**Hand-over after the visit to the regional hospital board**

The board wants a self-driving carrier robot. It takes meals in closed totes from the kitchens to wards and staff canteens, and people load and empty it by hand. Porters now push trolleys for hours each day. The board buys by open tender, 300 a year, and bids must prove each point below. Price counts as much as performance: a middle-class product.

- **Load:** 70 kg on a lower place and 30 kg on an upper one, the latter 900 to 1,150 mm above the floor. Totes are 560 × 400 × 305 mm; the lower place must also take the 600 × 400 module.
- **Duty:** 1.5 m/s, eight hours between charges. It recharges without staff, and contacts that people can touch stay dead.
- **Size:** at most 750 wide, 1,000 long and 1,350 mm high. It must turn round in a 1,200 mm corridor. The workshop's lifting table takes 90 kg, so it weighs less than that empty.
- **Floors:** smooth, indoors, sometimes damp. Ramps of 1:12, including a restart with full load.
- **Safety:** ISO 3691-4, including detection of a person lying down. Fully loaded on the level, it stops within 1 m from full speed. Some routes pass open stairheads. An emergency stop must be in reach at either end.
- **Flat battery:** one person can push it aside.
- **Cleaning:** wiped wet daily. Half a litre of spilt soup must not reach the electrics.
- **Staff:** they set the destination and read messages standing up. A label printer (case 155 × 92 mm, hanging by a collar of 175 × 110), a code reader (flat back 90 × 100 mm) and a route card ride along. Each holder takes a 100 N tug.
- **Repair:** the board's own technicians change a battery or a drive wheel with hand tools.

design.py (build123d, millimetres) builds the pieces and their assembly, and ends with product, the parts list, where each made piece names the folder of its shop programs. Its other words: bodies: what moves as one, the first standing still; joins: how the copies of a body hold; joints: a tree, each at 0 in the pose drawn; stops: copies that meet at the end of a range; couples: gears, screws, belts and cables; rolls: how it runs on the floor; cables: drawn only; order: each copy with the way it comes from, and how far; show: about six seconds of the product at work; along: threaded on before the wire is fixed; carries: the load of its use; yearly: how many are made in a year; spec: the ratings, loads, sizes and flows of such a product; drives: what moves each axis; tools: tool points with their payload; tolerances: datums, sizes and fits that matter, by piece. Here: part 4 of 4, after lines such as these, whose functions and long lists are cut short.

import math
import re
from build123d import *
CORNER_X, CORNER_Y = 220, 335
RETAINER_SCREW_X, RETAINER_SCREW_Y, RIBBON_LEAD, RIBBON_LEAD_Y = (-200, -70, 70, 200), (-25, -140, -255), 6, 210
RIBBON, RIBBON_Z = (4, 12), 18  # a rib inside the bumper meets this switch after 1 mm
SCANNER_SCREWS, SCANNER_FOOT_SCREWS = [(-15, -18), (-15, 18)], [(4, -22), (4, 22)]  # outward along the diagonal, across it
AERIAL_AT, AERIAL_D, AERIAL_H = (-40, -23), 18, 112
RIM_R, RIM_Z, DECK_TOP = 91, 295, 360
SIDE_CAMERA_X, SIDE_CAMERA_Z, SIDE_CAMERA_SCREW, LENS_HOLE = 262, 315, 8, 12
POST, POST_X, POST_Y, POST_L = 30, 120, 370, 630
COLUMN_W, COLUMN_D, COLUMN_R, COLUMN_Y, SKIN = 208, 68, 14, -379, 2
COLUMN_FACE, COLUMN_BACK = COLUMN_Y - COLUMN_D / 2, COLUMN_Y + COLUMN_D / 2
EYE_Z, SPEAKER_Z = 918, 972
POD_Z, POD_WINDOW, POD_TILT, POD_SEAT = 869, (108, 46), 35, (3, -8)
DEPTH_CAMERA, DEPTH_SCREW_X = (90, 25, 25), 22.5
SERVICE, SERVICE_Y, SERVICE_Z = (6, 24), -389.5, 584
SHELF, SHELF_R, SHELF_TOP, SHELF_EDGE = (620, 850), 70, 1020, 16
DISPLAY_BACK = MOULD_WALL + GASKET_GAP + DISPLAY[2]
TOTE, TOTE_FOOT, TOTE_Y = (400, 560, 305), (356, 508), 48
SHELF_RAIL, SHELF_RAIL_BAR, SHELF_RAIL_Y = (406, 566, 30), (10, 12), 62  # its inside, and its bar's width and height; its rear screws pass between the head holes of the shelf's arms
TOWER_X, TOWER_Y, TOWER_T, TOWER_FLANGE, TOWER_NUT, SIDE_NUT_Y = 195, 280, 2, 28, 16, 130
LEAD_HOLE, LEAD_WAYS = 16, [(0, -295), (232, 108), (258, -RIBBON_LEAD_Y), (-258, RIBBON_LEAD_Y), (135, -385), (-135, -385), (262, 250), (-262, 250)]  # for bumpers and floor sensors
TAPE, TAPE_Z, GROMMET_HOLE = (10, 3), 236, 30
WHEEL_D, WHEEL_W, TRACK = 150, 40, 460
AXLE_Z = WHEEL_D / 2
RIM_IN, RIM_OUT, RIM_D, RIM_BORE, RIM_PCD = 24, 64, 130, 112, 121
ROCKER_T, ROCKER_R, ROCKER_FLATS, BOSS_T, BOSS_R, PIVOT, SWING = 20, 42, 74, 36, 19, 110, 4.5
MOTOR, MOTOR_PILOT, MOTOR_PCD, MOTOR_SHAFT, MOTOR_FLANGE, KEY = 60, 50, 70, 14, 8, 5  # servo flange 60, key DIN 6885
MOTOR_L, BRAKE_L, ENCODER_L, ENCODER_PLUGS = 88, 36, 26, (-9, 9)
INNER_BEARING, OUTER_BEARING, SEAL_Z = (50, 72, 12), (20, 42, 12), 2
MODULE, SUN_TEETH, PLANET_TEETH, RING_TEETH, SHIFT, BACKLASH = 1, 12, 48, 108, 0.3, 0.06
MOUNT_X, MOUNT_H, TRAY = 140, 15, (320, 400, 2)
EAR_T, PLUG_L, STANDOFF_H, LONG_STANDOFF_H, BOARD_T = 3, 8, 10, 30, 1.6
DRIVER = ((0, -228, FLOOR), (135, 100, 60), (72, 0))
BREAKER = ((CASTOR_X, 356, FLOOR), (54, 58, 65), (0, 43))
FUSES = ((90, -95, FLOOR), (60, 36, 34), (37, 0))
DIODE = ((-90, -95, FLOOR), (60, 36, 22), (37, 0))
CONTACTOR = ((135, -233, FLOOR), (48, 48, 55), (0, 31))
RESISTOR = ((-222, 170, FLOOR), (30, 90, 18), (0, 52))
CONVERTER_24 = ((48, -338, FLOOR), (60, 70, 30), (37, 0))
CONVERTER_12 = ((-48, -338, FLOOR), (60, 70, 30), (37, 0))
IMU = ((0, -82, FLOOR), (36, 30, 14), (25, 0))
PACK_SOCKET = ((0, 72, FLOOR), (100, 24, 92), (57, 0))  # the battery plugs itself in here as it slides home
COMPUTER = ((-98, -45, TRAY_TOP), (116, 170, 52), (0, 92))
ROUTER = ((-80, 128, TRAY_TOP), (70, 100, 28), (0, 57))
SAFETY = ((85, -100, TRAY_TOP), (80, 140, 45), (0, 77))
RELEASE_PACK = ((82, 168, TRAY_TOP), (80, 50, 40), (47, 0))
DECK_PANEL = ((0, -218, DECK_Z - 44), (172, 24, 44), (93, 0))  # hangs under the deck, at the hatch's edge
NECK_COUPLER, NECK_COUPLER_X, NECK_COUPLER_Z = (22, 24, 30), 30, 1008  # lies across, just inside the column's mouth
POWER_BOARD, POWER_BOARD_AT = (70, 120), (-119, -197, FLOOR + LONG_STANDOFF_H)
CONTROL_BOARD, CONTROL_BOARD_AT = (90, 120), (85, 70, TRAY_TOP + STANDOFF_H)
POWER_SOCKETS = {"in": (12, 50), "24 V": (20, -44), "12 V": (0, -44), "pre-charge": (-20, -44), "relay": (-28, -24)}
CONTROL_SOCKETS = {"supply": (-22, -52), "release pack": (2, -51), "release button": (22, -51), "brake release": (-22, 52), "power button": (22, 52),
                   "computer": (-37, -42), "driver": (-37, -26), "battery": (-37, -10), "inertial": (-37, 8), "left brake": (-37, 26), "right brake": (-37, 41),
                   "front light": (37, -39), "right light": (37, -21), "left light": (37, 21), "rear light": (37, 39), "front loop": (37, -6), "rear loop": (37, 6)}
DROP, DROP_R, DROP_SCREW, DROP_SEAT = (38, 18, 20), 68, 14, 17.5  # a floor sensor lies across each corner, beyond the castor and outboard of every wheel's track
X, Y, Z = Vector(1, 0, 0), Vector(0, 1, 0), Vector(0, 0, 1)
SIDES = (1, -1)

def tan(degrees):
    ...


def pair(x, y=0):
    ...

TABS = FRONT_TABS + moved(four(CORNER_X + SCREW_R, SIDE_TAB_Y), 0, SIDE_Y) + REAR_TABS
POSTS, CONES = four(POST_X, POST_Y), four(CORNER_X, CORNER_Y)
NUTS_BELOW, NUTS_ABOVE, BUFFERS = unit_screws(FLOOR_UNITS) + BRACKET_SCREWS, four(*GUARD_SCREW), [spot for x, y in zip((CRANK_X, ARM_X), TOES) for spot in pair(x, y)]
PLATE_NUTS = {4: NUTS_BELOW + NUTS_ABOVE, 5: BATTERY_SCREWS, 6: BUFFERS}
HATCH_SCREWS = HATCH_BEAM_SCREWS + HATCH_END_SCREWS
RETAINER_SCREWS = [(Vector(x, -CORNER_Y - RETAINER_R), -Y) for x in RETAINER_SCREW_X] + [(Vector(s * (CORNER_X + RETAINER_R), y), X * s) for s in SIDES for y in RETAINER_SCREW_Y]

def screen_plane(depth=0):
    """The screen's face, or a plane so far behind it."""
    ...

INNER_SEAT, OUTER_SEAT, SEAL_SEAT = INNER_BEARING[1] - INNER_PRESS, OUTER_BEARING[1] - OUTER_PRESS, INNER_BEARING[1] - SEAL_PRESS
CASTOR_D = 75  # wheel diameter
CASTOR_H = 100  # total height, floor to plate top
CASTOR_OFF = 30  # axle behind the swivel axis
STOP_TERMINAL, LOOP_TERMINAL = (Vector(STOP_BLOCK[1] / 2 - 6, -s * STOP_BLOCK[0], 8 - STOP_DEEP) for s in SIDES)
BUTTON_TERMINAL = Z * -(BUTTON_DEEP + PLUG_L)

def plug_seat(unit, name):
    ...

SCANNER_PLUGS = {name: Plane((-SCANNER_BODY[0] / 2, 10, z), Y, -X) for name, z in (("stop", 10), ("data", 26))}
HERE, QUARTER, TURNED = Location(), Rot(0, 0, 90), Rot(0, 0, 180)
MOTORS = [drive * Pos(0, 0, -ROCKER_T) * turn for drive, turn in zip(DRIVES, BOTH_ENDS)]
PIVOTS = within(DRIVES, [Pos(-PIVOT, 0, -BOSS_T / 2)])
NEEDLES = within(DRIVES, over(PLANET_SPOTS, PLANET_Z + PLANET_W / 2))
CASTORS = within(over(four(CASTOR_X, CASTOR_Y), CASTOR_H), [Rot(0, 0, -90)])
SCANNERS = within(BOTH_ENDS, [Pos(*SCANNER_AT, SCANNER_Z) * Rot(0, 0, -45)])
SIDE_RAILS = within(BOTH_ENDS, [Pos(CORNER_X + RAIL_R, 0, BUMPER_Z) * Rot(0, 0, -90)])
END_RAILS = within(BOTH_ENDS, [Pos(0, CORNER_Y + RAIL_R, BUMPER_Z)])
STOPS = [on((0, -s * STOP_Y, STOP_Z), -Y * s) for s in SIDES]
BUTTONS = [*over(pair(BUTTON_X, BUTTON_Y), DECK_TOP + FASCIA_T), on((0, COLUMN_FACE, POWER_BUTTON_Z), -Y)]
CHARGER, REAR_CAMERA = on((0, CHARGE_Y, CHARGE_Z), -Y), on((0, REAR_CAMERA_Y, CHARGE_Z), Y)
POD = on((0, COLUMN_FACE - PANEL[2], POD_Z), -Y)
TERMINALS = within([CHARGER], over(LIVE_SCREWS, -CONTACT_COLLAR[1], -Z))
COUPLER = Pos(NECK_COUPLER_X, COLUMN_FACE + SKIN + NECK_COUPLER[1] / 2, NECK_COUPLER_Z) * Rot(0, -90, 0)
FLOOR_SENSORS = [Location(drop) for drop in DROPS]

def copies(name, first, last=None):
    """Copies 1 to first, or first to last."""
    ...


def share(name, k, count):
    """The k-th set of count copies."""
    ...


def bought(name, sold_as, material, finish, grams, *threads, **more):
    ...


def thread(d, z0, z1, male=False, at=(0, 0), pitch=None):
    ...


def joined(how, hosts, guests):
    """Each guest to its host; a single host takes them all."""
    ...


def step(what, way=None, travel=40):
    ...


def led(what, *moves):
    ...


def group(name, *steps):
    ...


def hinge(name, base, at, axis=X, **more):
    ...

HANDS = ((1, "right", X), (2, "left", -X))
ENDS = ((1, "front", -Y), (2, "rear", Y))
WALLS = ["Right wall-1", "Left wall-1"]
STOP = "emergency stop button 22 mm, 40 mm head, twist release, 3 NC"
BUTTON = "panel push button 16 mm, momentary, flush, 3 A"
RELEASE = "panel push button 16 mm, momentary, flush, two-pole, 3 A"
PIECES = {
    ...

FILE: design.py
    **bought("Neck coupler", "keyed feed-through coupler for the display lead, self-adhesive", "ABS", "black plastic", 14),
    **bought("Contactor", "sealed DC contactor 100 A, 24 V coil, with mirror contact (IEC 60947-4-1)", "pa6", "black plastic", 190),
    **bought("Braking resistor", "braking resistor 10 ohm 50 W in an aluminium case", "aluminium", "brass", 110),
    **bought("Converter 24 V", "DC-DC converter 48 V to 24 V 5 A", "aluminium", "aluminium", 250),
    **bought("Converter 12 V", "DC-DC converter 48 V to 12 V 10 A", "aluminium", "aluminium", 250),
    **bought("Inertial unit", "six-axis inertial sensor 5 V, CAN", "aluminium", "#c0281e paint", 30),
    **bought("Computer", "fanless navigation computer 12 V 40 W", "aluminium", "dark grey paint", 1200),
    **bought("Router", "industrial Wi-Fi client router with a four-port Ethernet switch, 12 V 4 W", "steel", "#27466e paint", 220),
    **bought("Safety controller", "two-channel safety controller with speed and ramp monitor (SS1) for two axes, delayed outputs and feedback inputs, 24 V 5 W", "pa6", "#e0b81c plastic", 350),
    **bought("Laser scanner", "270 degree laser scanner with stop outputs and Ethernet, 24 V 4 W, 50 x 50 x 100", "aluminium", "#241a18 plastic", 230, *[thread(4, 0, 8, at=spot) for spot in SCANNER_SCREWS]),
    **bought("Aerial", "dual-band Wi-Fi stub aerial, stud mount", "brass", "#2e1c1a plastic", 35, thread(6, 0, -12, True)),
    **bought("Drop sensor", "infrared floor sensor 24 V", "aluminium", "black plastic", 15),
    **bought("Depth camera", "USB stereo depth camera 5 V, 90 x 25 x 25", "aluminium", "aluminium", 72, *[thread(3, 0, 7, at=spot) for spot in pair(DEPTH_SCREW_X)]),
    **bought("Column camera", "USB wide-angle camera module 5 V, self-adhesive", "aluminium", "black plastic", 20),
    **bought("Side camera", "USB wide-angle camera 5 V on a foot", "aluminium", "black plastic", 60, *[thread(3, 0, -8, at=(0, s * SIDE_CAMERA_SCREW)) for s in SIDES]),
    **bought("Speaker", "loudspeaker 40 mm, 4 ohm, 3 W, with adhesive gasket", "steel", "black plastic", 30),
    **bought("Service socket", "USB-C panel socket with rubber flap, self-adhesive", "ABS", "#4a4a3c plastic", 8),
    **bought("Touchscreen", "10.1 inch touch display module 12 V 6 W", "glass", "#e4eefa plastic", 450),
    **bought("Side light tape", "RGB LED tape 24 V 5 W, 520 long, self-adhesive", "PVC", "#ff7a4a plastic", 20),
    **bought("End light tape", "RGB LED tape 24 V 3 W, 350 long, self-adhesive", "PVC", "#ff7a4a plastic", 14),
    **bought("Side ribbon switch", "safety edge ribbon switch 12 x 4, 670 long, self-adhesive", "PVC", "#e0b81c plastic", 50),
    **bought("End ribbon switch", "safety edge ribbon switch 12 x 4, 720 long, self-adhesive", "PVC", "#e0b81c plastic", 54),
    **bought("Stop button body", STOP, "pa6", "black plastic", 14, thread(22, -13, -0.5, True, pitch=1.5)),
    **bought("Stop button head", STOP, "pa6", "red plastic", 14),
    **bought("Stop button nut", STOP, "pa6", "grey plastic", 4, thread(22, -8.1, -2, pitch=1.5)),
    **bought("Stop button contacts", STOP, "pa6", "grey plastic", 28),
    **bought("Button body", BUTTON, "stainless steel 304", "stainless steel", 13.7, thread(16, 0, -15, True, pitch=1)),
    **bought("Button cap", BUTTON, "stainless steel 304", "stainless steel", 2.3),
    **bought("Button nut", BUTTON, "nickel brass", "nickel", 2.4, thread(16, -2, -5, pitch=1)),
    **bought("Release button body", RELEASE, "stainless steel 304", "stainless steel", 13.7, thread(16, 0, -15, True, pitch=1)),
    **bought("Release button cap", RELEASE, "stainless steel 304", "stainless steel", 2.3),
    **bought("Release button nut", RELEASE, "nickel brass", "nickel", 2.4, thread(16, -2, -5, pitch=1)),
    **bought("Ring terminal", "insulated ring terminal M4 for 6 mm2, angled", "copper", "tin", 2),
    **bought("Terminal washer", "spring lock washer M4, DIN 127 B, 4.1 x 7.6 x 0.9", "spring steel", "zinc steel", 0.2),
    **bought("Standoff", "male-female hexagon standoff M3 x 10 + 6, 5.5 across flats, brass", "brass", "brass", 2.2, thread(3, -0.75, -6, True), thread(3, STANDOFF_H, 4)),
    **bought("Long standoff", "male-female hexagon standoff M3 x 30 + 6, 5.5 across flats, brass", "brass", "brass", 6.6, thread(3, -0.75, -6, True), thread(3, LONG_STANDOFF_H, LONG_STANDOFF_H - 6)),
    **bought("Tray mount", "rubber buffer mount 15 x 15 M4, stud 10 mm and tapped hole", "steel and rubber", "black rubber", 7, thread(4, 0, -10, True), thread(4, MOUNT_H, MOUNT_H - 6)),
    **bought("Post sleeve", "spacer sleeve 4.3 x 6, cut to 29.8, steel", "mild steel", "zinc steel", 3.2),
    **bought("Gusset", "die-cast corner bracket 40 x 40 x 28 for profile 30", "aluminium", "black paint", 32),
    **bought("Slot nut", "hammer nut for profile 30, slot 8, M5, steel", "mild steel", "zinc steel", 3.6, thread(5, 1.6, -4.2)),
    **bought("Tote", "storage tote 560 x 400 x 305", "PP", "#cfcdc3 plastic", 1300, prop=True),
    **bought("Tote lid", "lid for a storage tote 560 x 400", "PP", "#bdb4a8 plastic", 450, prop=True),
}

BODIES, JOINTS, COUPLES, JOINS = {"frame": ["Base plate-1"]}, [], [], []
for k, hand, out in HANDS:
    own = lambda *names: [f"{name}-{k}" for name in names]
    rocker, wheel, rotor = f"{hand} rocker", f"{hand} wheel", f"{hand} rotor"
    BODIES[rocker] = [*own("Rocker", "Motor stator", "Motor brake", "Motor encoder", "Flange O-ring", "Planet carrier", "Carrier cheek", "Large bearing inner", "Small bearing inner"),
                      *share("Pivot bush", k, 2), *share("Flange screw", k, 4), *share("Spindle screw", k, 6), *share("Planet pin", k, 3), *share("Thrust shim", k, 6),
                      *share("Carrier spacer", k, 3), *share("Cheek screw", k, 3), *own("Castor arm", "Castor plate"), *share("Arm screw", k, 3), *share("Front castor screw", k, 4)]
    BODIES[wheel] = [*own("Ring gear", "Tyre rim", "Tread", "Inner hub", "Outer hub", "Large bearing outer", "Small bearing outer", "Hub seal"),
                     *share("Inner hub screw", k, 6), *share("Outer hub screw", k, 6), *share("Tyre screw", k, 6)]
    BODIES[rotor] = own("Motor rotor", "Sun pinion", "Set screw")
    JOINTS += [hinge(rocker, "frame", PIVOTS[k - 1].position, range=[-SWING, SWING]), hinge(wheel, rocker, out * (TRACK / 2) + Z * AXLE_Z), hinge(rotor, rocker, MOTORS[k - 1].position)]
    for n in range(3 * k - 2, 3 * k + 1):
        BODIES[f"planet {n}"] = [f"Planet gear-{n}", f"Needle cup-{n}", f"Needle cage-{n}"]
        JOINTS.append(hinge(f"planet {n}", rocker, NEEDLES[n - 1].position))
        JOINS.append([f"Needle cup-{n}", f"Planet gear-{n}", "press"])
        COUPLES.append({"follows": f"planet {n}", "drive": wheel, "ratio": RING_TEETH / PLANET_TEETH, "between": [f"Planet gear-{n}", f"Ring gear-{k}"]})
    COUPLES.append({"follows": rotor, "drive": f"planet {3 * k}", "ratio": -PLANET_TEETH / SUN_TEETH, "between": [f"Sun pinion-{k}", f"Planet gear-{3 * k}"]})
    JOINS += [*joined("press", own("Rocker"), share("Pivot bush", k, 2)), *joined("press", own("Planet carrier"), share("Planet pin", k, 3)),
              *joined("press", own("Inner hub"), own("Large bearing outer", "Hub seal")), *joined("press", own("Outer hub"), own("Small bearing outer")),
              *joined("overmould", own("Tyre rim"), own("Tread")), *joined("snap", own("Pivot pin"), share("Circlip", k, 2)),
              *joined("weld", [WALLS[k - 1]], [*copies("End wall", 2), *copies("Cross rail", 2), "Pivot rib-1"]),
              *joined("weld", own("Shelf arm"), [*own("Shelf hoop"), *copies("Shelf cross tube", 2)]), *joined("weld", own("Shelf hoop"), ["Shelf cross tube-3"])]
for n, (castor, base) in enumerate(zip(CASTORS, ("right rocker", "left rocker", "frame", "frame")), 1):
    BODIES |= {f"castor {n}": [f"Castor fork-{n}"], f"castor wheel {n}": [f"Castor wheel-{n}"]}
    JOINTS += [hinge(f"castor {n}", base, castor.position, Z), hinge(f"castor wheel {n}", f"castor {n}", castor.position + Vector(0, CASTOR_OFF, CASTOR_D / 2 - CASTOR_H))]
for k, end, out in ENDS:
    BODIES[f"{end} stop"] = [f"Stop button head-{k}"]
    JOINTS.append({"name": f"{end} stop", "type": "slide", "on": "frame", "moves": f"{end} stop", "at": list(STOPS[k - 1].position), "axis": list(-out), "range": [0, 5]})
for n, (name, cap) in enumerate((("reset button", "Button cap-1"), ("brake release", "Release button cap-1"), ("power button", "Button cap-2")), 1):
    BODIES[name] = [cap]
    JOINTS.append({"name": name, "type": "slide", "on": "frame", "moves": name, "at": list(BUTTONS[n - 1].position), "axis": list(-Plane(BUTTONS[n - 1]).z_dir), "range": [0, 2.5]})
JOINS += [
    # MIG stitch welds
    *joined("weld", ["Base plate-1"], [*copies("Castor pad", 2), *copies("Pivot lug", 4), "Pivot rib-1", "Splash wall-1", *copies("Bumper rail", 2),
                                       *WALLS, *copies("End wall", 2), *copies("Buffer rib", 2), *copies("Cover tab", 12)]),
    *joined("weld", ["End wall-2"], copies("Buffer rib", 2)),
    # clinch nuts
    *joined("press", WALLS * 2 + ["End wall-2"] * 2 + ["End wall-1"] * 2, copies("Deck nut", 8)),
    *joined("press", ["Column back-1"], copies("Column nut", 6)),
    *joined("press", ["Base plate-1"], [*copies("Plate nut", len(PLATE_NUTS[4])), *copies("Pack nut", 2), *copies("Bump stop nut", 4)]),
    *joined("press", copies("Cover tab", 12), copies("Tab nut", 12)),
    *joined("press", ["Cross rail-2"] * 2 + ["Cross rail-1"] * 2, copies("Rail nut", 4)),
    *joined("press", ["Electronics tray-1"], copies("Tray nut", 8) + copies("Standoff nut", 4)),
    *joined("press", sorted(copies("Scanner bracket", 2) * 2), copies("Scanner foot nut", 4)),
    *joined("press", sorted(copies("Stop bracket", 2) * 2), copies("Stop bracket nut", 4)),
    *joined("press", ["Deck plate-1"], copies("Cone nut", 4)),
    *joined("press", ["Charge block-1"], copies("Block insert", 2)),
    *joined("press", ["Neck collar-1"], copies("Neck insert", 4)),
    *joined("press", ["Screen back-1"], copies("Screen insert", 4)),
    # the bumper's lips hook behind the retainer; each length peels off alone
    *joined("snap", ["Bumper retainer-1"], ["End bumper-2", *copies("Side bumper", 2), *copies("Corner bumper", 2)]),
    *joined("snap", ["Bumper retainer-2"], ["End bumper-1", *copies("Side bumper", 2), *copies("Corner bumper", 3, 4)]),
    # acrylic foam tape
    *joined("glue", WALLS + copies("End wall", 2), copies("Side light tape", 2) + copies("End light tape", 2)),
    *joined("glue", ["Bumper retainer-1"], ["End ribbon switch-2", *copies("Side ribbon switch", 2)]),
    *joined("glue", ["Bumper retainer-2"], ["End ribbon switch-1", *copies("Side ribbon switch", 2)]),
    *joined("glue", copies("Side cover", 2), copies("Side panel", 2)),
    *joined("glue", ["Rim cover-1", "Rim cover-1", "Column panel-1"], ["Fascia-1", "Column foot-1", "Camera pod-1"]),
    *joined("glue", ["Column front-1"], ["Column panel-1", "Column camera-1", "Speaker-1", "Service socket-1", "Neck coupler-1"]),
    *joined("glue", ["Display gasket-1"], ["Screen bezel-1", "Touchscreen-1"]),
    *joined("glue", ["Shelf tray-1"], [*copies("Shelf arm", 2), *copies("Shelf hoop", 2), *copies("Shelf cross tube", 3)]),
    ["Neck hood-1", "Neck collar-1", "glue"],  # structural acrylic, on the lip and its shoulder
    *joined("glue", ["Shelf tray-1", "Deck plate-1", "Deck hatch-1"], ["Shelf mat-1", "Deck mat-1", "Hatch gasket-1"]),  # self-adhesive
    *joined("rests", ["Deck hatch-1", "Deck mat-1", "Shelf mat-1", "Tote-1"], ["Tote-1", "Tote-1", "Tote-2", "Tote lid-1"]),
]


def castor_steps(n, screws):
    return [step([f"Castor plate-{n}", f"Castor fork-{n}", f"Castor wheel-{n}"], -Z, 110), *[led(screw, Z * -16, X * (15 * s), Z * -100) for screw, s in zip(screws, (-1, -1, 1, 1))]]


def drive_steps(k, hand, out):
    """The gears are greased for life. Hub spigots and the spindle's seat take flange sealant, and every screw medium threadlocker.
    Both bearings are pressed into their hubs by the outer ring, and then slip onto the spindle. The motor goes in with its brake fed, so that the sun turns into mesh."""
    own = lambda *names: [f"{name}-{k}" for name in names]
    planets, shims, bushes = range(3 * k - 2, 3 * k + 1), share("Thrust shim", k, 6), share("Pivot bush", k, 2)
    return [
        *[group(f"planet {n}", step(f"Planet gear-{n}"), step([f"Needle cup-{n}", f"Needle cage-{n}"], out)) for n in planets],
        group(f"{hand} tyre", step(own("Tyre rim")), step(own("Tread"), -out, 50)),
        group(f"{hand} hub", step(own("Outer hub")), step(own("Small bearing inner", "Small bearing outer"), -out)),
        group(f"{hand} castor", step(own("Castor arm")), *castor_steps(k, share("Front castor screw", k, 4))),
        group(f"{hand} motor", step(own("Motor stator", "Motor rotor", "Motor brake", "Motor encoder")), step(own("Sun pinion"), out), step(own("Set screw"), -Y)),
        group(f"{hand} arm", step(own("Rocker")), step(bushes[0], out), step(bushes[1], -out)),
        group(f"{hand} drive", step(own("Inner hub")), step(own("Large bearing inner", "Large bearing outer"), out), step(own("Hub seal"), -out), step(own("Planet carrier"), out),
              step(share("Planet pin", k, 3), out), step(shims[:3], out), step(own("Ring gear"), out, 50), step(share("Inner hub screw", k, 6), -out),
              *[step(f"@planet {n}", out) for n in planets], step(shims[3:], out), step(share("Carrier spacer", k, 3), out), step(own("Carrier cheek"), out),
              step(share("Cheek screw", k, 3), out, 60), step(f"@{hand} hub", out), step(share("Outer hub screw", k, 6), out),
              step(f"@{hand} arm", -out), step(share("Spindle screw", k, 6), -out, 50), step(own("Flange O-ring"), -out), step(f"@{hand} motor", -out, 100), step(share("Flange screw", k, 4), -out, 170),
              step(f"@{hand} tyre", out, 60), step(share("Tyre screw", k, 6), out), led(f"@{hand} castor", Z * 10, out * 100), step(share("Arm screw", k, 3), -Z, 80)),
        step(f"@{hand} drive", -Z, 170), step(share("Pivot shim", k, 4)[:2], -Z), step(own("Pivot pin"), -out, 75),
        *[step(ring, out * s, 15) for ring, s in zip(share("Pivot shim", k, 4)[2:] + share("Circlip", k, 2), SIDES * 2)],
    ]


FACE = screen_plane().z_dir
# Screws of castors, deck and posts take medium threadlocker too, which also seals those in the deck and its hatch.
# Service: each lower cover slides off alone; the battery slides out once the rear camera's bracket is off; the tray and the deck's connector lie under the hatch;
# a bogie drops out below on one pin, and its tyre then unbolts from the closed gearbox
ORDER = [
    step("Base plate-1"), step(copies("Plate nut", len(NUTS_BELOW)) + copies("Pack nut", 2), -Z), step(copies("Plate nut", len(NUTS_BELOW) + 1, len(PLATE_NUTS[4])) + copies("Bump stop nut", 4), Z),
    step(copies("Castor pad", 2), -Z), step(copies("Pivot lug", 4), -Z), step("Pivot rib-1", Z), step("Splash wall-1", Z),
    *[s for k in (1, 2) for s in (group(f"side wall {k}", step(WALLS[k - 1]), step(copies("Deck nut", 4)[k - 1::2], -Z)), step(f"@side wall {k}", Z, 70))],
    *[s for k, _, out in ENDS for s in (group(f"rail {k}", step(f"Cross rail-{k}"), step(share("Rail nut", 3 - k, 2), -Z)), step(f"@rail {k}", -out, 160),
                                        group(f"end wall {k}", step(f"End wall-{k}"), step(share("Deck nut", 5 - k, 2), -Z)), step(f"@end wall {k}", -out))],
    step(copies("Buffer rib", 2), -Y),
    *[s for n in range(1, len(TABS) + 1) for s in (group(f"tab {n}", step(f"Cover tab-{n}"), step(f"Tab nut-{n}", -Z)), step(f"@tab {n}", Z))],
    step("Bumper rail-1", -Z, 70), step("Bumper rail-2", -Z, 70),
    step(copies("Lead grommet", len(LEAD_WAYS)), Z), *[led(f"Pack guide-{k}", out * -25, Z * 10, Y * 340) for k, _, out in HANDS],
    *[led(copies("Guide screw", 6)[k - 1::2], Z * 40, out * -50, Z * 220) for k, _, out in HANDS],
    *[step([f"Bump stop stud-{k}", f"Bump stop-{k}"], -Z) for k in range(1, 5)],
    *[s for hand in HANDS for s in drive_steps(*hand)],
    *[s for k in (1, 2) for s in castor_steps(2 + k, share("Castor screw", k, 4))],
    step("Belly guard-1", -Z, 110), step(copies("Guard screw", 4), -Z), step(copies("Drop sensor", 4), -Z, 70), step(copies("Drop screw", 8), -Z, 70),
    *[step(f"{name}-1", Z, 20) for name in ("Servo driver", "Breaker", "Fuse block", "Charge diode", "Contactor", "Braking resistor", "Converter 24 V", "Converter 12 V", "Inertial unit", "Pack socket")],
    step(copies("Unit screw", 20), Z, 260), step(copies("Long standoff", 4), Z), led("Power board-1", Z * 50, Vector(100, 150), Z * 180), step(copies("Board screw", 4), Z),
    step("Battery-1", Y, 360), step(copies("Pack screw", 2), Z),
    *[s for k, end, _ in ENDS for s in (
        group(f"{end} scanner", step(f"Scanner bracket-{k}"), step(share("Scanner foot nut", k, 2), Z, 20),
              step(f"Laser scanner-{k}", Z), step(share("Scanner screw", k, 2), -Z), step(f"Aerial-{k}", Z), step(f"Aerial nut-{k}", -Z, 20)),
        step(f"@{end} scanner", Z))],
    step(copies("Scanner foot screw", 4), -Z),
    group("charger", step("Charge block-1"), step(copies("Block insert", 2), Y), step(copies("Charge strip", 2), -Y), step(copies("Strip screw", 2), Y),
          *[step(copies(name, 2), Y) for name in ("Contact sleeve", "Ring terminal", "Terminal washer", "Terminal screw")],
          step("End bracket-1", Y), step(copies("Block screw", 2), Y)),
    group("rear camera", step("End bracket-2"), step("Depth camera-2", Y), step(copies("Camera screw", 3, 4), -Y)),
    step("@charger", Z), step("@rear camera", Z), step(copies("Bracket screw", 4), Z, 12), step(copies("Tray mount", 4), Z),
    group("tray", step("Electronics tray-1"), step(copies("Tray nut", 8) + copies("Standoff nut", 4), -Z),
          step(["Computer-1", "Router-1", "Safety controller-1", "Release pack-1"], Z), step(copies("Unit screw", 21, 28), Z, 70),
          step(copies("Standoff", 4), Z), step("Control board-1", Z), step(copies("Board screw", 5, 8), Z)),
    step("@tray", Z, 110), step(copies("Tray screw", 4), Z),
    *[step(f"Bumper retainer-{k}", out, 430) for k, _, out in ENDS],
    *[step(f"Retainer screw-{n}", way) for n, way in enumerate((way * s for s in SIDES for _, way in RETAINER_SCREWS), 1)],
    *[step(f"{name}-{k}", way * s) for name, way in (("Side light tape", X), ("End light tape", Y), ("Side ribbon switch", X), ("End ribbon switch", Y), ("Side bumper", X), ("End bumper", Y))
      for k, s in enumerate(SIDES, 1)],
    *[step(f"Corner bumper-{n}", Vector(x / CORNER_X, y / CORNER_Y).normalized()) for n, (x, y) in enumerate(CONES, 1)],
    *[s for k, hand, out in HANDS for s in (group(f"{hand} cover", step(f"Side cover-{k}"), step(f"Side panel-{k}", -out)), step(f"@{hand} cover", out, 50))],
    step("Light diffuser-1", Z, 140), step("Front cover-1", -Y, 240), step("Rear cover-1", Y, 290), step(copies("Cover screw", 12), Z),
    *[group(f"{end} stop", step(f"Stop bracket-{k}"), step(share("Stop bracket nut", k, 2), -Z, 60),
            step([f"Stop button body-{k}", f"Stop button head-{k}"], out, 50), step(f"Stop button nut-{k}", -out), step(f"Stop button contacts-{k}", -out))
      for k, end, out in ENDS],
    group("pod", step("Camera pod-1"), step("Depth camera-1", LOOK := Vector(0, -1, -tan(POD_TILT)).normalized()), step(copies("Camera screw", 2), -LOOK)),
    group("column front", step("Column front-1"), step("Column panel-1", -Y), step("@pod", -Y), step(["Column camera-1", "Speaker-1", "Neck coupler-1"], Y, 80), step("Service socket-1", -X),
          step(["Button body-2", "Button cap-2"], -Y), step("Button nut-2", Y)),
    group("column back", step("Column back-1"), step(copies("Column nut", 6)[::2], -X), step(copies("Column nut", 6)[1::2], X)),
    group("deck", step("Deck plate-1"), step(copies("Cone nut", 4), -Z), step(copies("Riser grommet", 2), Z), step("Deck connector-1", -Z), step(copies("Connector screw", 2), -Z, 50),
          step("@front stop", -Z), step("@rear stop", -Z), step(copies("Stop bracket screw", 4), Z), step(copies("Side camera", 2), -Z), step(copies("Side camera screw", 4), Z),
          step("Rim cover-1", Z, 70), step(copies("Rim screw", 8), Z), step("Fascia-1", Z),
          *[s for name in ("Button", "Release button") for s in (step([f"{name} body-1", f"{name} cap-1"], Z), step(f"{name} nut-1", -Z))],
          step(copies("Locating cone", 4), Z), step(copies("Cone screw", 4), Z), step("Column foot-1", Z),
          step(copies("Deck beam", 2), -Z, 70), step(copies("Front post", 2) + copies("Rear post", 2), Z), step(copies("Post foot screw", 4), -Z),
          step(copies("Slot nut", 4), Z, POST_L), step("Slot nut-10", Z, POST_L), step("Slot nut-9", Z, POST_L), step(copies("Slot nut", 5, 8), Z), step(copies("Gusset", 4), Z),
          step(copies("Gusset screw", 4), Z), step(copies("Slot screw", 2), Y), step(copies("Slot screw", 3, 4), -Y), step("Tag arm-1", -Y), step(copies("Tag screw", 2), -Y),
          # The deck stands on trestles, open below: the column's leads go down the risers and into the deck's connector before the column's back goes on
          step("@column front", -Y, 90), step("@column back", Y, 60), step(copies("Post sleeve", 6)[::2], X), step(copies("Post sleeve", 6)[1::2], -X),
          step("Printer hoop-1", X), step("Reader cradle-1", -X),
          *[step([f"Column screw-{k}", *copies("Holder screw", 4)[k - 1::2]], out, 50) for k, _, out in HANDS], step(copies("Column shim", 2), Y)),
    step("@deck", Z, 80), step(copies("Deck screw", 4) + copies("Beam screw", 2), Z), step("Load stop-1", Z), step(copies("Load stop screw", 2), Z),
    # The base's leads are plugged into the connector's rear face through the open hatch
    led("Deck mat-1", Z * 45, Y * -60, X * 620), group("hatch", step("Deck hatch-1"), step("Hatch gasket-1", -Z)), step("@hatch", Z), step(copies("Hatch screw", len(HATCH_SCREWS)), Z),
    # TIG welds in a jig
    group("shelf", step("Shelf arm-1"), step(copies("Shelf cross tube", 2), -X), step("Shelf arm-2", -X), step(copies("Shelf hoop", 2), Z), step("Shelf cross tube-3", Z)),
    step("@shelf", Z, 70), step(copies("Post head screw", 4), Z, 60), step(["Gusset-5", "Gusset-7"], X, 220), step(["Gusset-6", "Gusset-8"], -X, 220),
    step(copies("Gusset screw", 5, 8), Z, 60), step(copies("Gusset nut", 4), -Z), step(copies("Slot screw", 5, 6), Y), step(copies("Slot screw", 7, 8), -Y), step("Shelf tray-1", Z, 50), step("Shelf mat-1", Z),
    step("Shelf rail-1", Z), step(copies("Shelf rail screw", 4), Z),
    group("screen back", step("Screen back-1"), step(copies("Screen insert", 4), -FACE)),
    group("neck", step("Neck collar-1"), *[step(share("Neck insert", k, 2), out) for k, _, out in ENDS], step("Neck hood-1", Z)),
    group("screen", step("Screen bezel-1"), step("Display gasket-1", -FACE), step("Touchscreen-1", -FACE), step("@screen back", -FACE), step(copies("Bezel screw", 4), -FACE),
          step("@neck", -FACE), step(copies("Screen screw", 4), -FACE, 90)),
    # The screen lies on the shelf while its lead is plugged in at the column's open mouth; the lead's spare length then hangs in the column as a loop
    step("@screen", Z), *[step(share("Neck screw", k, 2), out) for k, _, out in ENDS],
    group("tote", step("Tote-1"), step("Tote lid-1", Z)), led("@tote", Z * 20, X * 550), step("Tote-2", Z),
]


def plug(unit, name):
    return plug_seat(unit, name).offset(PLUG_L).origin + unit[0]

def socket(name):
    at, sockets = (POWER_BOARD_AT, POWER_SOCKETS) if name in POWER_SOCKETS else (CONTROL_BOARD_AT, CONTROL_SOCKETS)
    return Vector(at) + (*sockets[name], BOARD_T + 2)


def spot(place, *point):
    return (place * Pos(*point)).position


def motor_plug(k, length, y=0):
    return spot(MOTORS[k], 0, MOTOR / 2 + PLUG_L, 13 - length) + Y * y


def encoder_plug(k, channel):
    return motor_plug(k, MOTOR_L + BRAKE_L + ENCODER_L, ENCODER_PLUGS[channel])


def scanner_plug(k, name):
    return spot(SCANNERS[k], SCANNER_PLUGS[name].offset(PLUG_L).origin)


def floor_plug(k):
    return spot(FLOOR_SENSORS[k], DROP[0] / 2 + PLUG_L, 0, DROP[2] / 2)


def cable(d, colour, start, end, run, moving=None):
    """run leads from corner to corner: each word gives the coordinates that change, a bare letter the end's. Bends have a radius of 4 d.
    A cable from a moving body is held there through its first bend, and hangs free from there to the end of its second."""
    corners = [Vector(start)]
    for word in run.split():
        new = dict(re.findall(r"([xyz])([-\d.]*)", word))
        corners.append(Vector(*(float(new[a] or last) if a in new else old for a, old, last in zip("xyz", corners[-1], end))))
    ways = [(b - a).normalized() for a, b in zip(corners, corners[1:])]
    points = [(corners[0], ways[0])]
    for corner, a, b in zip(corners[1:], ways, ways[1:]):
        lead = 4 * d * tan(a.get_angle(b) / 2)
        points += [(corner - a * lead, a), (corner + b * lead, b)]
    through = [[moving if moving and k < 3 else "frame", [round(v, 2) for v in p], [round(v, 3) for v in way]] for k, (p, way) in enumerate([*points, (corners[-1], ways[-1])])]
    return {"d": d, "finish": f"{colour} plastic", "through": through[:3] + through[4:] if moving else through}


# Rails
#   48 V, 40 A: battery (own fuse and BMS) > pack socket > breaker > contactor > servo driver, in 6 mm2
#   48 V, 15 A charge: strips > blocking diode > breaker's third pole > 20 A fuse > the BMS's charge port; the diode keeps the strips dead, and lets a flat pack charge
#   48 V, 10 A: contactor's live stud > 6 mm2 > 10 A fuse > power board > 5 A for each converter; its third branch pre-charges the driver through a relay, 68 ohm and a T160 mA fuse
#   24 V, 5 A: converter > the driver's logic, and safety controller > scanners, floor sensors, both coils, control board > brakes (0.3 A each) and light tapes (0.7 A)
#   24 V, 0.6 A for an hour: release pack, kept charged from the control board > third contact of the front stop button > that of the rear one > brake release > brakes
#   12 V, 10 A: converter > computer > touchscreen and router
#   5 V: computer's USB, 3 A > cameras and service socket; control board, 1 A > inertial unit
# Drivers and inputs
#   motors (10 A, 30 A peak), encoders and braking resistor: servo driver, which takes its orders over CAN
#   brakes: a low-side switch each on the control board, fed from the safety controller's output
#   scanners' fields: safety controller, protective stop (SS1). It orders the driver's quick stop and watches the motors brake at 1.5 m/s2, 0.9 m from full speed with 0.1 s of delay;
#     at rest its delayed outputs drop STO and the brakes. The contactor stays closed, and the carrier goes on by itself once the field has been clear for 2 s
#   stop buttons, bumper switches and floor sensors: safety controller, emergency stop. The same ramp, then the contactor opens too, after 1.2 s at the latest, until the reset button is pressed
#   a ramp that isn't kept, overspeed or loss of the 24 V rail: STO, contactor and brakes drop at once; only then do the brakes slip
#   contactor's mirror contact and the driver's STO feedback: safety controller, which checks them at each switching, cuts the other path if one sticks, and then takes no reset
#   pre-charge relay: safety controller, for one second before it closes the contactor; it reads the relay's guided contact back
#   encoders' second channel: safety controller, which trips above 1.5 m/s (0.3 in reverse and on carriers for routes past open stairheads, 0.1 while docking and for the first 300 after a reversal or after switching on) and picks the scanners' fields by speed and direction
#   depth cameras: computer, which stops for low things and edges. Unless it reports 1.5 m of clear, level floor ahead, the safety controller allows 0.3 m/s:
#     from that the carrier stops in 60, and the floor sensors lead the castors by 103
#   scanners' range data: Ethernet > router's switch > computer
#   brake release: hold to run. It puts both coils on the release pack only while it is pressed and both stop buttons are out, also with the main switch off;
#     the safety controller takes it as an emergency stop, so that the motors first brake a moving carrier to rest
#   power button: the BMS's switch input; the BMS warns the control board before it cuts the pack off
#   speaker: computer
# On the control board each pin-out has a plug of its own series or pin count; only leads that may be swapped without harm share one
# The 40 A, 10 A and charge leads are single cores; any other cable holds all cores of its circuit. Ties hold the loom every 150 mm, and are left out
CABLES = [
    # 48 V
    cable(5, "red", plug(PACK_SOCKET, "+"), plug(BREAKER, "in +"), "y28 z203 x208 y296 z x y"),
    cable(5, "black", plug(PACK_SOCKET, "-"), plug(BREAKER, "in -"), "y24 z207 x y296 z y"),
    cable(5, "red", plug(BREAKER, "+"), plug(CONTACTOR, "in"), "y296 z203 y-64 x y z"),
    cable(5, "red", plug(CONTACTOR, "out"), plug(DRIVER, "+"), "y-309 x y"),
    cable(5, "black", plug(BREAKER, "-"), plug(DRIVER, "-"), "y296 x284 z203 y-76 x120 z y x"),
    cable(5, "red", plug(CONTACTOR, "aux"), plug(FUSES, "board in"), "y-165 xyz191 z"),
    cable(3, "red", plug(FUSES, "board"), socket("in") - X * 2, "z207 y x z"),
    cable(3, "black", plug(DRIVER, "aux"), socket("in") + X * 2, "x88 z195 y x z"),
    cable(4, "red", socket("24 V"), plug(CONVERTER_24, "in"), "z167 y-353 x y z"),
    cable(4, "red", socket("12 V"), plug(CONVERTER_12, "in"), "z175 x y z"),
    cable(3, "red", socket("pre-charge"), plug(CONTACTOR, "pre-charge"), "z215 y-168 x y z"),
    cable(4, "white", plug(DRIVER, "resistor"), plug(RESISTOR, "in"), "x-92 z192 x-176 y x z"),
    # Charging
    cable(4, "red", spot(TERMINALS[0], 9, 0, 16), plug(DIODE, "in"), "y-289 z167 x y z"),
    cable(4, "red", plug(DIODE, "out"), plug(BREAKER, "charge in"), "z171 y48 x y112 z y"),
    cable(4, "red", plug(BREAKER, "charge"), plug(FUSES, "charge in"), "y300 z207 y24 z171 x y z"),
    cable(4, "red", plug(FUSES, "charge"), plug(PACK_SOCKET, "charge +"), "z y-46 x y"),
    cable(4, "black", spot(TERMINALS[1], 9, 0, 16), plug(PACK_SOCKET, "charge -"), "y-364 x12z187 y-250 z219 y-150 x y-20 z y"),
    # Motors, encoders and brakes
    cable(6, "orange", motor_plug(0, MOTOR_L), plug(DRIVER, "right motor"), "z y-62 x y", "right rocker"),
    cable(6, "orange", motor_plug(1, MOTOR_L), plug(DRIVER, "left motor"), "z y-62 x y", "left rocker"),
    cable(4, "green", encoder_plug(0, 0), plug(DRIVER, "right encoder"), "z196 y-70 z y", "right rocker"),
    cable(4, "green", encoder_plug(1, 0), plug(DRIVER, "left encoder"), "z192 y-70 z y", "left rocker"),
    cable(3, "green", encoder_plug(0, 1), plug(SAFETY, "right speed"), "z150 x172 z327 y x z", "right rocker"),
    cable(3, "green", encoder_plug(1, 1), plug(SAFETY, "left speed"), "z158 x44 z255 x12 z335 y x z", "left rocker"),
    cable(3, "grey", motor_plug(0, MOTOR_L + BRAKE_L), socket("right brake"), "z135 y30 z163 y80 z215 x16 z291 y x z", "right rocker"),
    cable(3, "grey", motor_plug(1, MOTOR_L + BRAKE_L), socket("left brake"), "z135 y30 z255 x-8 y z295 x z", "left rocker"),
    cable(3, "blue", plug(CONVERTER_24, "logic"), plug(DRIVER, "logic"), "z163 xy-288z y"),
    # Safety circuit
    cable(4, "blue", plug(CONVERTER_24, "out"), plug(SAFETY, "supply"), "z175 y-212 x20 z y x"),
    cable(4, "blue", plug(SAFETY, "board"), socket("supply"), "y z"),
    cable(3, "yellow", plug(SAFETY, "coil"), plug(CONTACTOR, "coil"), "x24 z299 x-4 z251 y x z"),
    cable(3, "yellow", plug(SAFETY, "mirror"), plug(CONTACTOR, "mirror"), "x y z"),
    cable(3, "yellow", plug(SAFETY, "quick stop"), plug(DRIVER, "quick stop"), "x20 z299 x-16 z x y"),
    cable(4, "yellow", plug(SAFETY, "STO"), plug(DRIVER, "STO"), "x12 z y-132 xy-160 y"),
    cable(3, "yellow", plug(SAFETY, "pre-charge"), socket("relay"), "y-196 x24 y x z"),
    cable(4, "yellow", plug(SAFETY, "front scanner"), scanner_plug(0, "stop"), "x8 y-176 z x227 xy"),
    cable(4, "yellow", plug(SAFETY, "rear scanner"), scanner_plug(1, "stop"), "x164 z239 y136 x-176 z x-227 xy"),
    cable(4, "yellow", plug(SAFETY, "front bumper"), spot(END_RAILS[1], 0, 0, RIBBON_Z), "x8 z175 y-295 x44 z135 x z95 y-403 z y"),
    cable(4, "yellow", plug(SAFETY, "rear bumper"), spot(END_RAILS[0], 0, 0, RIBBON_Z), "x188 y108 z139 x232 z95 y140 x158 y403 x z y"),
    cable(4, "yellow", plug(SAFETY, "right bumper"), spot(SIDE_RAILS[0], RIBBON_LEAD_Y, 0, RIBBON_Z), "x188 y z163 x258 z x"),
    cable(4, "yellow", plug(SAFETY, "left bumper"), spot(SIDE_RAILS[1], RIBBON_LEAD_Y, 0, RIBBON_Z), "x-12 z147 x-188 y x-258 z x"),
    cable(3, "yellow", plug(SAFETY, "right floor"), floor_plug(0), "y-272 z215 y-385 x135 z y-409 x242 xy"),
    cable(3, "yellow", plug(SAFETY, "left floor"), floor_plug(1), "x-16 y-86 z147 x-78 y-385 x-135 z y-409 x-242 xy"),
    cable(3, "yellow", plug(SAFETY, "rear right floor"), floor_plug(2), "x182 y184 z193 x262 y250 z x294 y357 xy"),
    cable(3, "yellow", plug(SAFETY, "rear left floor"), floor_plug(3), "x16 z229 x-188 y122 z159 x-262 y250 z x-294 y357 xy"),
    cable(4, "grey", plug(SAFETY, "computer"), plug(COMPUTER, "safety"), "x-12 z331 y z x"),
    # Computer
    cable(4, "blue", plug(CONVERTER_12, "out"), plug(COMPUTER, "supply"), "z183 x0 y z x"),
    cable(3, "black", plug(COMPUTER, "rear camera"), REAR_CAMERA.position, "y92 x-164 y180 z207 x-200 y379 x z y"),
    cable(4, "grey", plug(COMPUTER, "router"), plug(ROUTER, "in"), "x-12 z307 y z x"),
    cable(4, "grey", plug(ROUTER, "front scanner"), scanner_plug(0, "data"), "z315 y-190 x-112 y-232 z y-284 x227 xy"),
    cable(4, "grey", plug(ROUTER, "rear scanner"), scanner_plug(1, "data"), "z315 x-180 y116 z x-227 xy"),
    cable(3, "black", plug(ROUTER, "front aerial"), spot(SCANNERS[0], *AERIAL_AT, -12), "x-4 y32 z179 y z147 x z"),
    cable(3, "black", plug(ROUTER, "rear aerial"), spot(SCANNERS[1], *AERIAL_AT, -12), "x-24 y184 x-188 z155 x-244 y x z"),
    # Control board
    cable(3, "purple", socket("computer"), plug(COMPUTER, "board"), "z y x"),
    cable(3, "purple", socket("driver"), plug(DRIVER, "bus"), "z291 x20 z263 y-132 x z y"),
    cable(3, "purple", socket("battery"), plug(PACK_SOCKET, "bus"), "z291 y32 x z227 y z"),
    cable(3, "purple", socket("inertial"), plug(IMU, "out"), "z311 y x z"),
    cable(3, "white", socket("front light"), (TOWER_X - 50, -TOWER_Y - TAPE[1], TAPE_Z), "z295 x188 y-272 x z211 y-300 z y"),
    cable(3, "white", socket("rear light"), (TOWER_X - 30, TOWER_Y + TAPE[1], TAPE_Z), "z299 x172 y84 z207 y130 x200 y296 z x y"),
    cable(3, "white", socket("right light"), (TOWER_X + TAPE[1], TOWER_Y - 60, TAPE_Z), "z303 x176 y122 z209 x212 z y x"),
    cable(3, "white", socket("left light"), (-TOWER_X - TAPE[1], TOWER_Y - 60, TAPE_Z), "z295 x-188 y z203 x-216 z x"),
    cable(4, "grey", plug(SAFETY, "released"), socket("brake release"), "z331 y z"),
    cable(3, "grey", plug(PACK_SOCKET, "shutdown"), socket("power button"), "z255 x4 y z327 x z"),
    cable(3, "blue", plug(RELEASE_PACK, "charge"), socket("release pack") - X * 2, "z323 xy z"),
    cable(3, "red", plug(RELEASE_PACK, "out"), socket("release pack") + X * 2, "z323 xy z"),
    # From the base to the deck's connector
    cable(5, "black", plug(COMPUTER, "display"), plug(DECK_PANEL, "display"), "y-152 xy-184z y"),
    cable(4, "black", plug(COMPUTER, "depth camera"), plug(DECK_PANEL, "depth camera"), "y-156 z x y"),
    cable(3, "black", plug(COMPUTER, "eye"), plug(DECK_PANEL, "eye"), "y-146 xy-190z y"),
    cable(3, "black", plug(COMPUTER, "speaker"), plug(DECK_PANEL, "speaker"), "y-184 x z y"),
    cable(4, "black", plug(COMPUTER, "service"), plug(DECK_PANEL, "service"), "y-180 z263 x z y"),
    cable(3, "black", plug(COMPUTER, "right camera"), plug(DECK_PANEL, "right camera"), "x-16 z335 y-156 x z311 y-180 z y"),
    cable(3, "black", plug(COMPUTER, "left camera"), plug(DECK_PANEL, "left camera"), "y64 z y-184 x y"),
    cable(4, "yellow", plug(SAFETY, "front stop"), plug(DECK_PANEL, "front stop"), "y-204 z259 x0 z y-172 x y"),
    cable(4, "yellow", plug(SAFETY, "rear stop"), plug(DECK_PANEL, "rear stop"), "x172 z259 y-176 z x y"),
    cable(4, "yellow", plug(SAFETY, "reset"), plug(DECK_PANEL, "reset"), "y-196 z y-164 x y"),
    cable(4, "grey", socket("release button"), plug(DECK_PANEL, "release"), "z y-140 x y"),
    cable(3, "grey", socket("front loop"), plug(DECK_PANEL, "front loop"), "z311 y-8 x96 y-134 xy-186z y"),
    cable(3, "grey", socket("rear loop"), plug(DECK_PANEL, "rear loop"), "z331 y-112 x98 y-144 xy-192z y"),
    cable(4, "grey", plug(PACK_SOCKET, "switch"), plug(DECK_PANEL, "switch"), "z251 x-64 y-172 x z y"),
    # The deck's own loom
    cable(5, "black", plug(DECK_PANEL, "display up"), spot(COUPLER, 0, 0, -NECK_COUPLER[2] / 2 - PLUG_L), "y-252 x55y-334z323 y-364 z860 x78yz920 z x"),
    cable(5, "black", spot(COUPLER, 0, 0, NECK_COUPLER[2] / 2 + PLUG_L), screen_plane(DISPLAY_BACK + PLUG_L).origin, "x-24 y-357 z850 x24 z1046 xy-338z1082 z1115 yz"),
    cable(4, "black", plug(DECK_PANEL, "depth camera up"), spot(POD, 0, *POD_SEAT), "y-328 z301 y-377 x-55 z893 x yz"),
    cable(3, "black", plug(DECK_PANEL, "eye up"), (0, COLUMN_FACE + SKIN + 16 + PLUG_L, EYE_Z), "y-370 z311 x-62 z x y"),
    cable(3, "black", plug(DECK_PANEL, "speaker up"), (0, COLUMN_FACE + SKIN + 18 + PLUG_L, SPEAKER_Z), "y-300 x-55y-340 y-362 z x y"),
    cable(4, "grey", plug(DECK_PANEL, "switch up"), spot(BUTTONS[2], BUTTON_TERMINAL), "y-300 x-48y-340 y-363 z x y"),
    cable(4, "black", plug(DECK_PANEL, "service up"), (COLUMN_W / 2 - SKIN - 14, SERVICE_Y, SERVICE_Z), "y-300 x49y-345z305 y-376 z460 yz520 z x"),
    cable(3, "black", plug(DECK_PANEL, "right camera up"), (SIDE_CAMERA_X - 6 - PLUG_L, 0, SIDE_CAMERA_Z), "y-294 x212z y x"),
    cable(3, "black", plug(DECK_PANEL, "left camera up"), (6 + PLUG_L - SIDE_CAMERA_X, 0, SIDE_CAMERA_Z), "y-294 x-212z y x"),
    cable(4, "yellow", plug(DECK_PANEL, "front stop up"), spot(STOPS[0], STOP_TERMINAL), "y-248 x22y-308z309 y-316 x32y-336z y x"),
    cable(4, "yellow", plug(DECK_PANEL, "rear stop up"), spot(TURNED * STOPS[0], STOP_TERMINAL), "y-306 x224z333 y310 x-45z y x"),
    cable(3, "grey", plug(DECK_PANEL, "front loop up"), spot(STOPS[0], LOOP_TERMINAL), "y-242 x66y-286z329 y-292 x32y-340z y x"),
    cable(3, "grey", plug(DECK_PANEL, "rear loop up"), spot(TURNED * STOPS[0], LOOP_TERMINAL), "y-286 x204z323 y294 x-30z y x"),
    cable(4, "yellow", plug(DECK_PANEL, "reset up"), spot(BUTTONS[0], BUTTON_TERMINAL), "y-320 xz308 y z"),
    cable(4, "grey", plug(DECK_PANEL, "release up"), spot(BUTTONS[1], BUTTON_TERMINAL), "y-320 xz308 y z"),
]

product = {
    "name": "Autonomous tote carrier",
    "yearly": 300,
    "pieces": PIECES,
    "bodies": BODIES,
    "joins": JOINS,
    "joints": JOINTS,
    "couples": COUPLES,
    "stops": [{"joint": f"{hand} rocker", "at": s * SWING, "between": [f"Rocker-{k}", f"Bump stop-{k + 1 + s}"]} for k, hand, _ in HANDS for s in SIDES],
    # 1.27 N m rated and 3.8 peak at the motor, 9:1 at 90%; 1146 degrees a second are 1.5 m/s. It speeds up at 0.5 m/s2 and takes curves at 1; the quick stop asks 9 N m laden; peak torque is for sills
    "drives": [{"joint": f"{hand} wheel", "by": [f"Motor stator-{k}", f"Motor rotor-{k}"], "rated": 10, "peak": 30, "speed": 1146, "brake": True} for k, hand, _ in HANDS],
    "rolls": {"along": [0, -1, 0], "wheels": [[f"{hand} wheel", f"Tread-{k}"] for k, hand, _ in HANDS] + [[f"castor wheel {n}", f"Castor wheel-{n}"] for n in range(1, 5)]},
    "tools": [{"on": "Deck hatch-1", "at": [0, TOTE_Y, DECK_TOP], "payload_kg": 70}, {"on": "Shelf tray-1", "at": [0, SHELF_RAIL_Y, SHELF_TOP], "payload_kg": 30}],
    "carries": [{"on": ["Deck plate-1", "Deck hatch-1"], "newtons": 690}, {"on": ["Shelf tray-1"], "newtons": 295}],
    "tolerances": {"Inner hub": {"features": [{"at": [INNER_SEAT / 2, 0, RIM_IN - INNER_BEARING[2] / 2], "size": "JS6"}]},
                   "Outer hub": {"features": [{"at": [OUTER_SEAT / 2, 0, RIM_OUT + OUTER_BEARING[2] / 2], "size": "JS6"}]}},
    "cables": CABLES,
    "order": ORDER,
    "show": [{"light": True, "seconds": 0.5}, {"move": {"roll": 900}, "seconds": 2.5}, {"move": {"front stop": 5}, "seconds": 0.4}, {"move": {"front stop": 0, "reset button": 2.5}, "seconds": 0.4},
             {"move": {"roll": 820, "reset button": 0, **{f"castor {n}": 180 for n in range(1, 5)}}, "seconds": 0.7}, {"move": {"roll": 0}, "seconds": 1.5}],
    "spec": {"size": [650, 880, None], "grams": 73600, "volts": 48, "watts": 140, "run_hours": 8,
             "loads": [{"on": "Printer hoop-1", "newtons": 100, "way": list(Y)}, {"on": "Reader cradle-1", "newtons": 100, "way": list(-Z)}, {"on": "Tag arm-1", "newtons": 100, "way": list(Y)},
                       {"on": "Screen bezel-1", "newtons": 100, "way": list(-FACE)}, {"on": "Stop button body-1", "newtons": 250, "way": list(Y)}]},
}
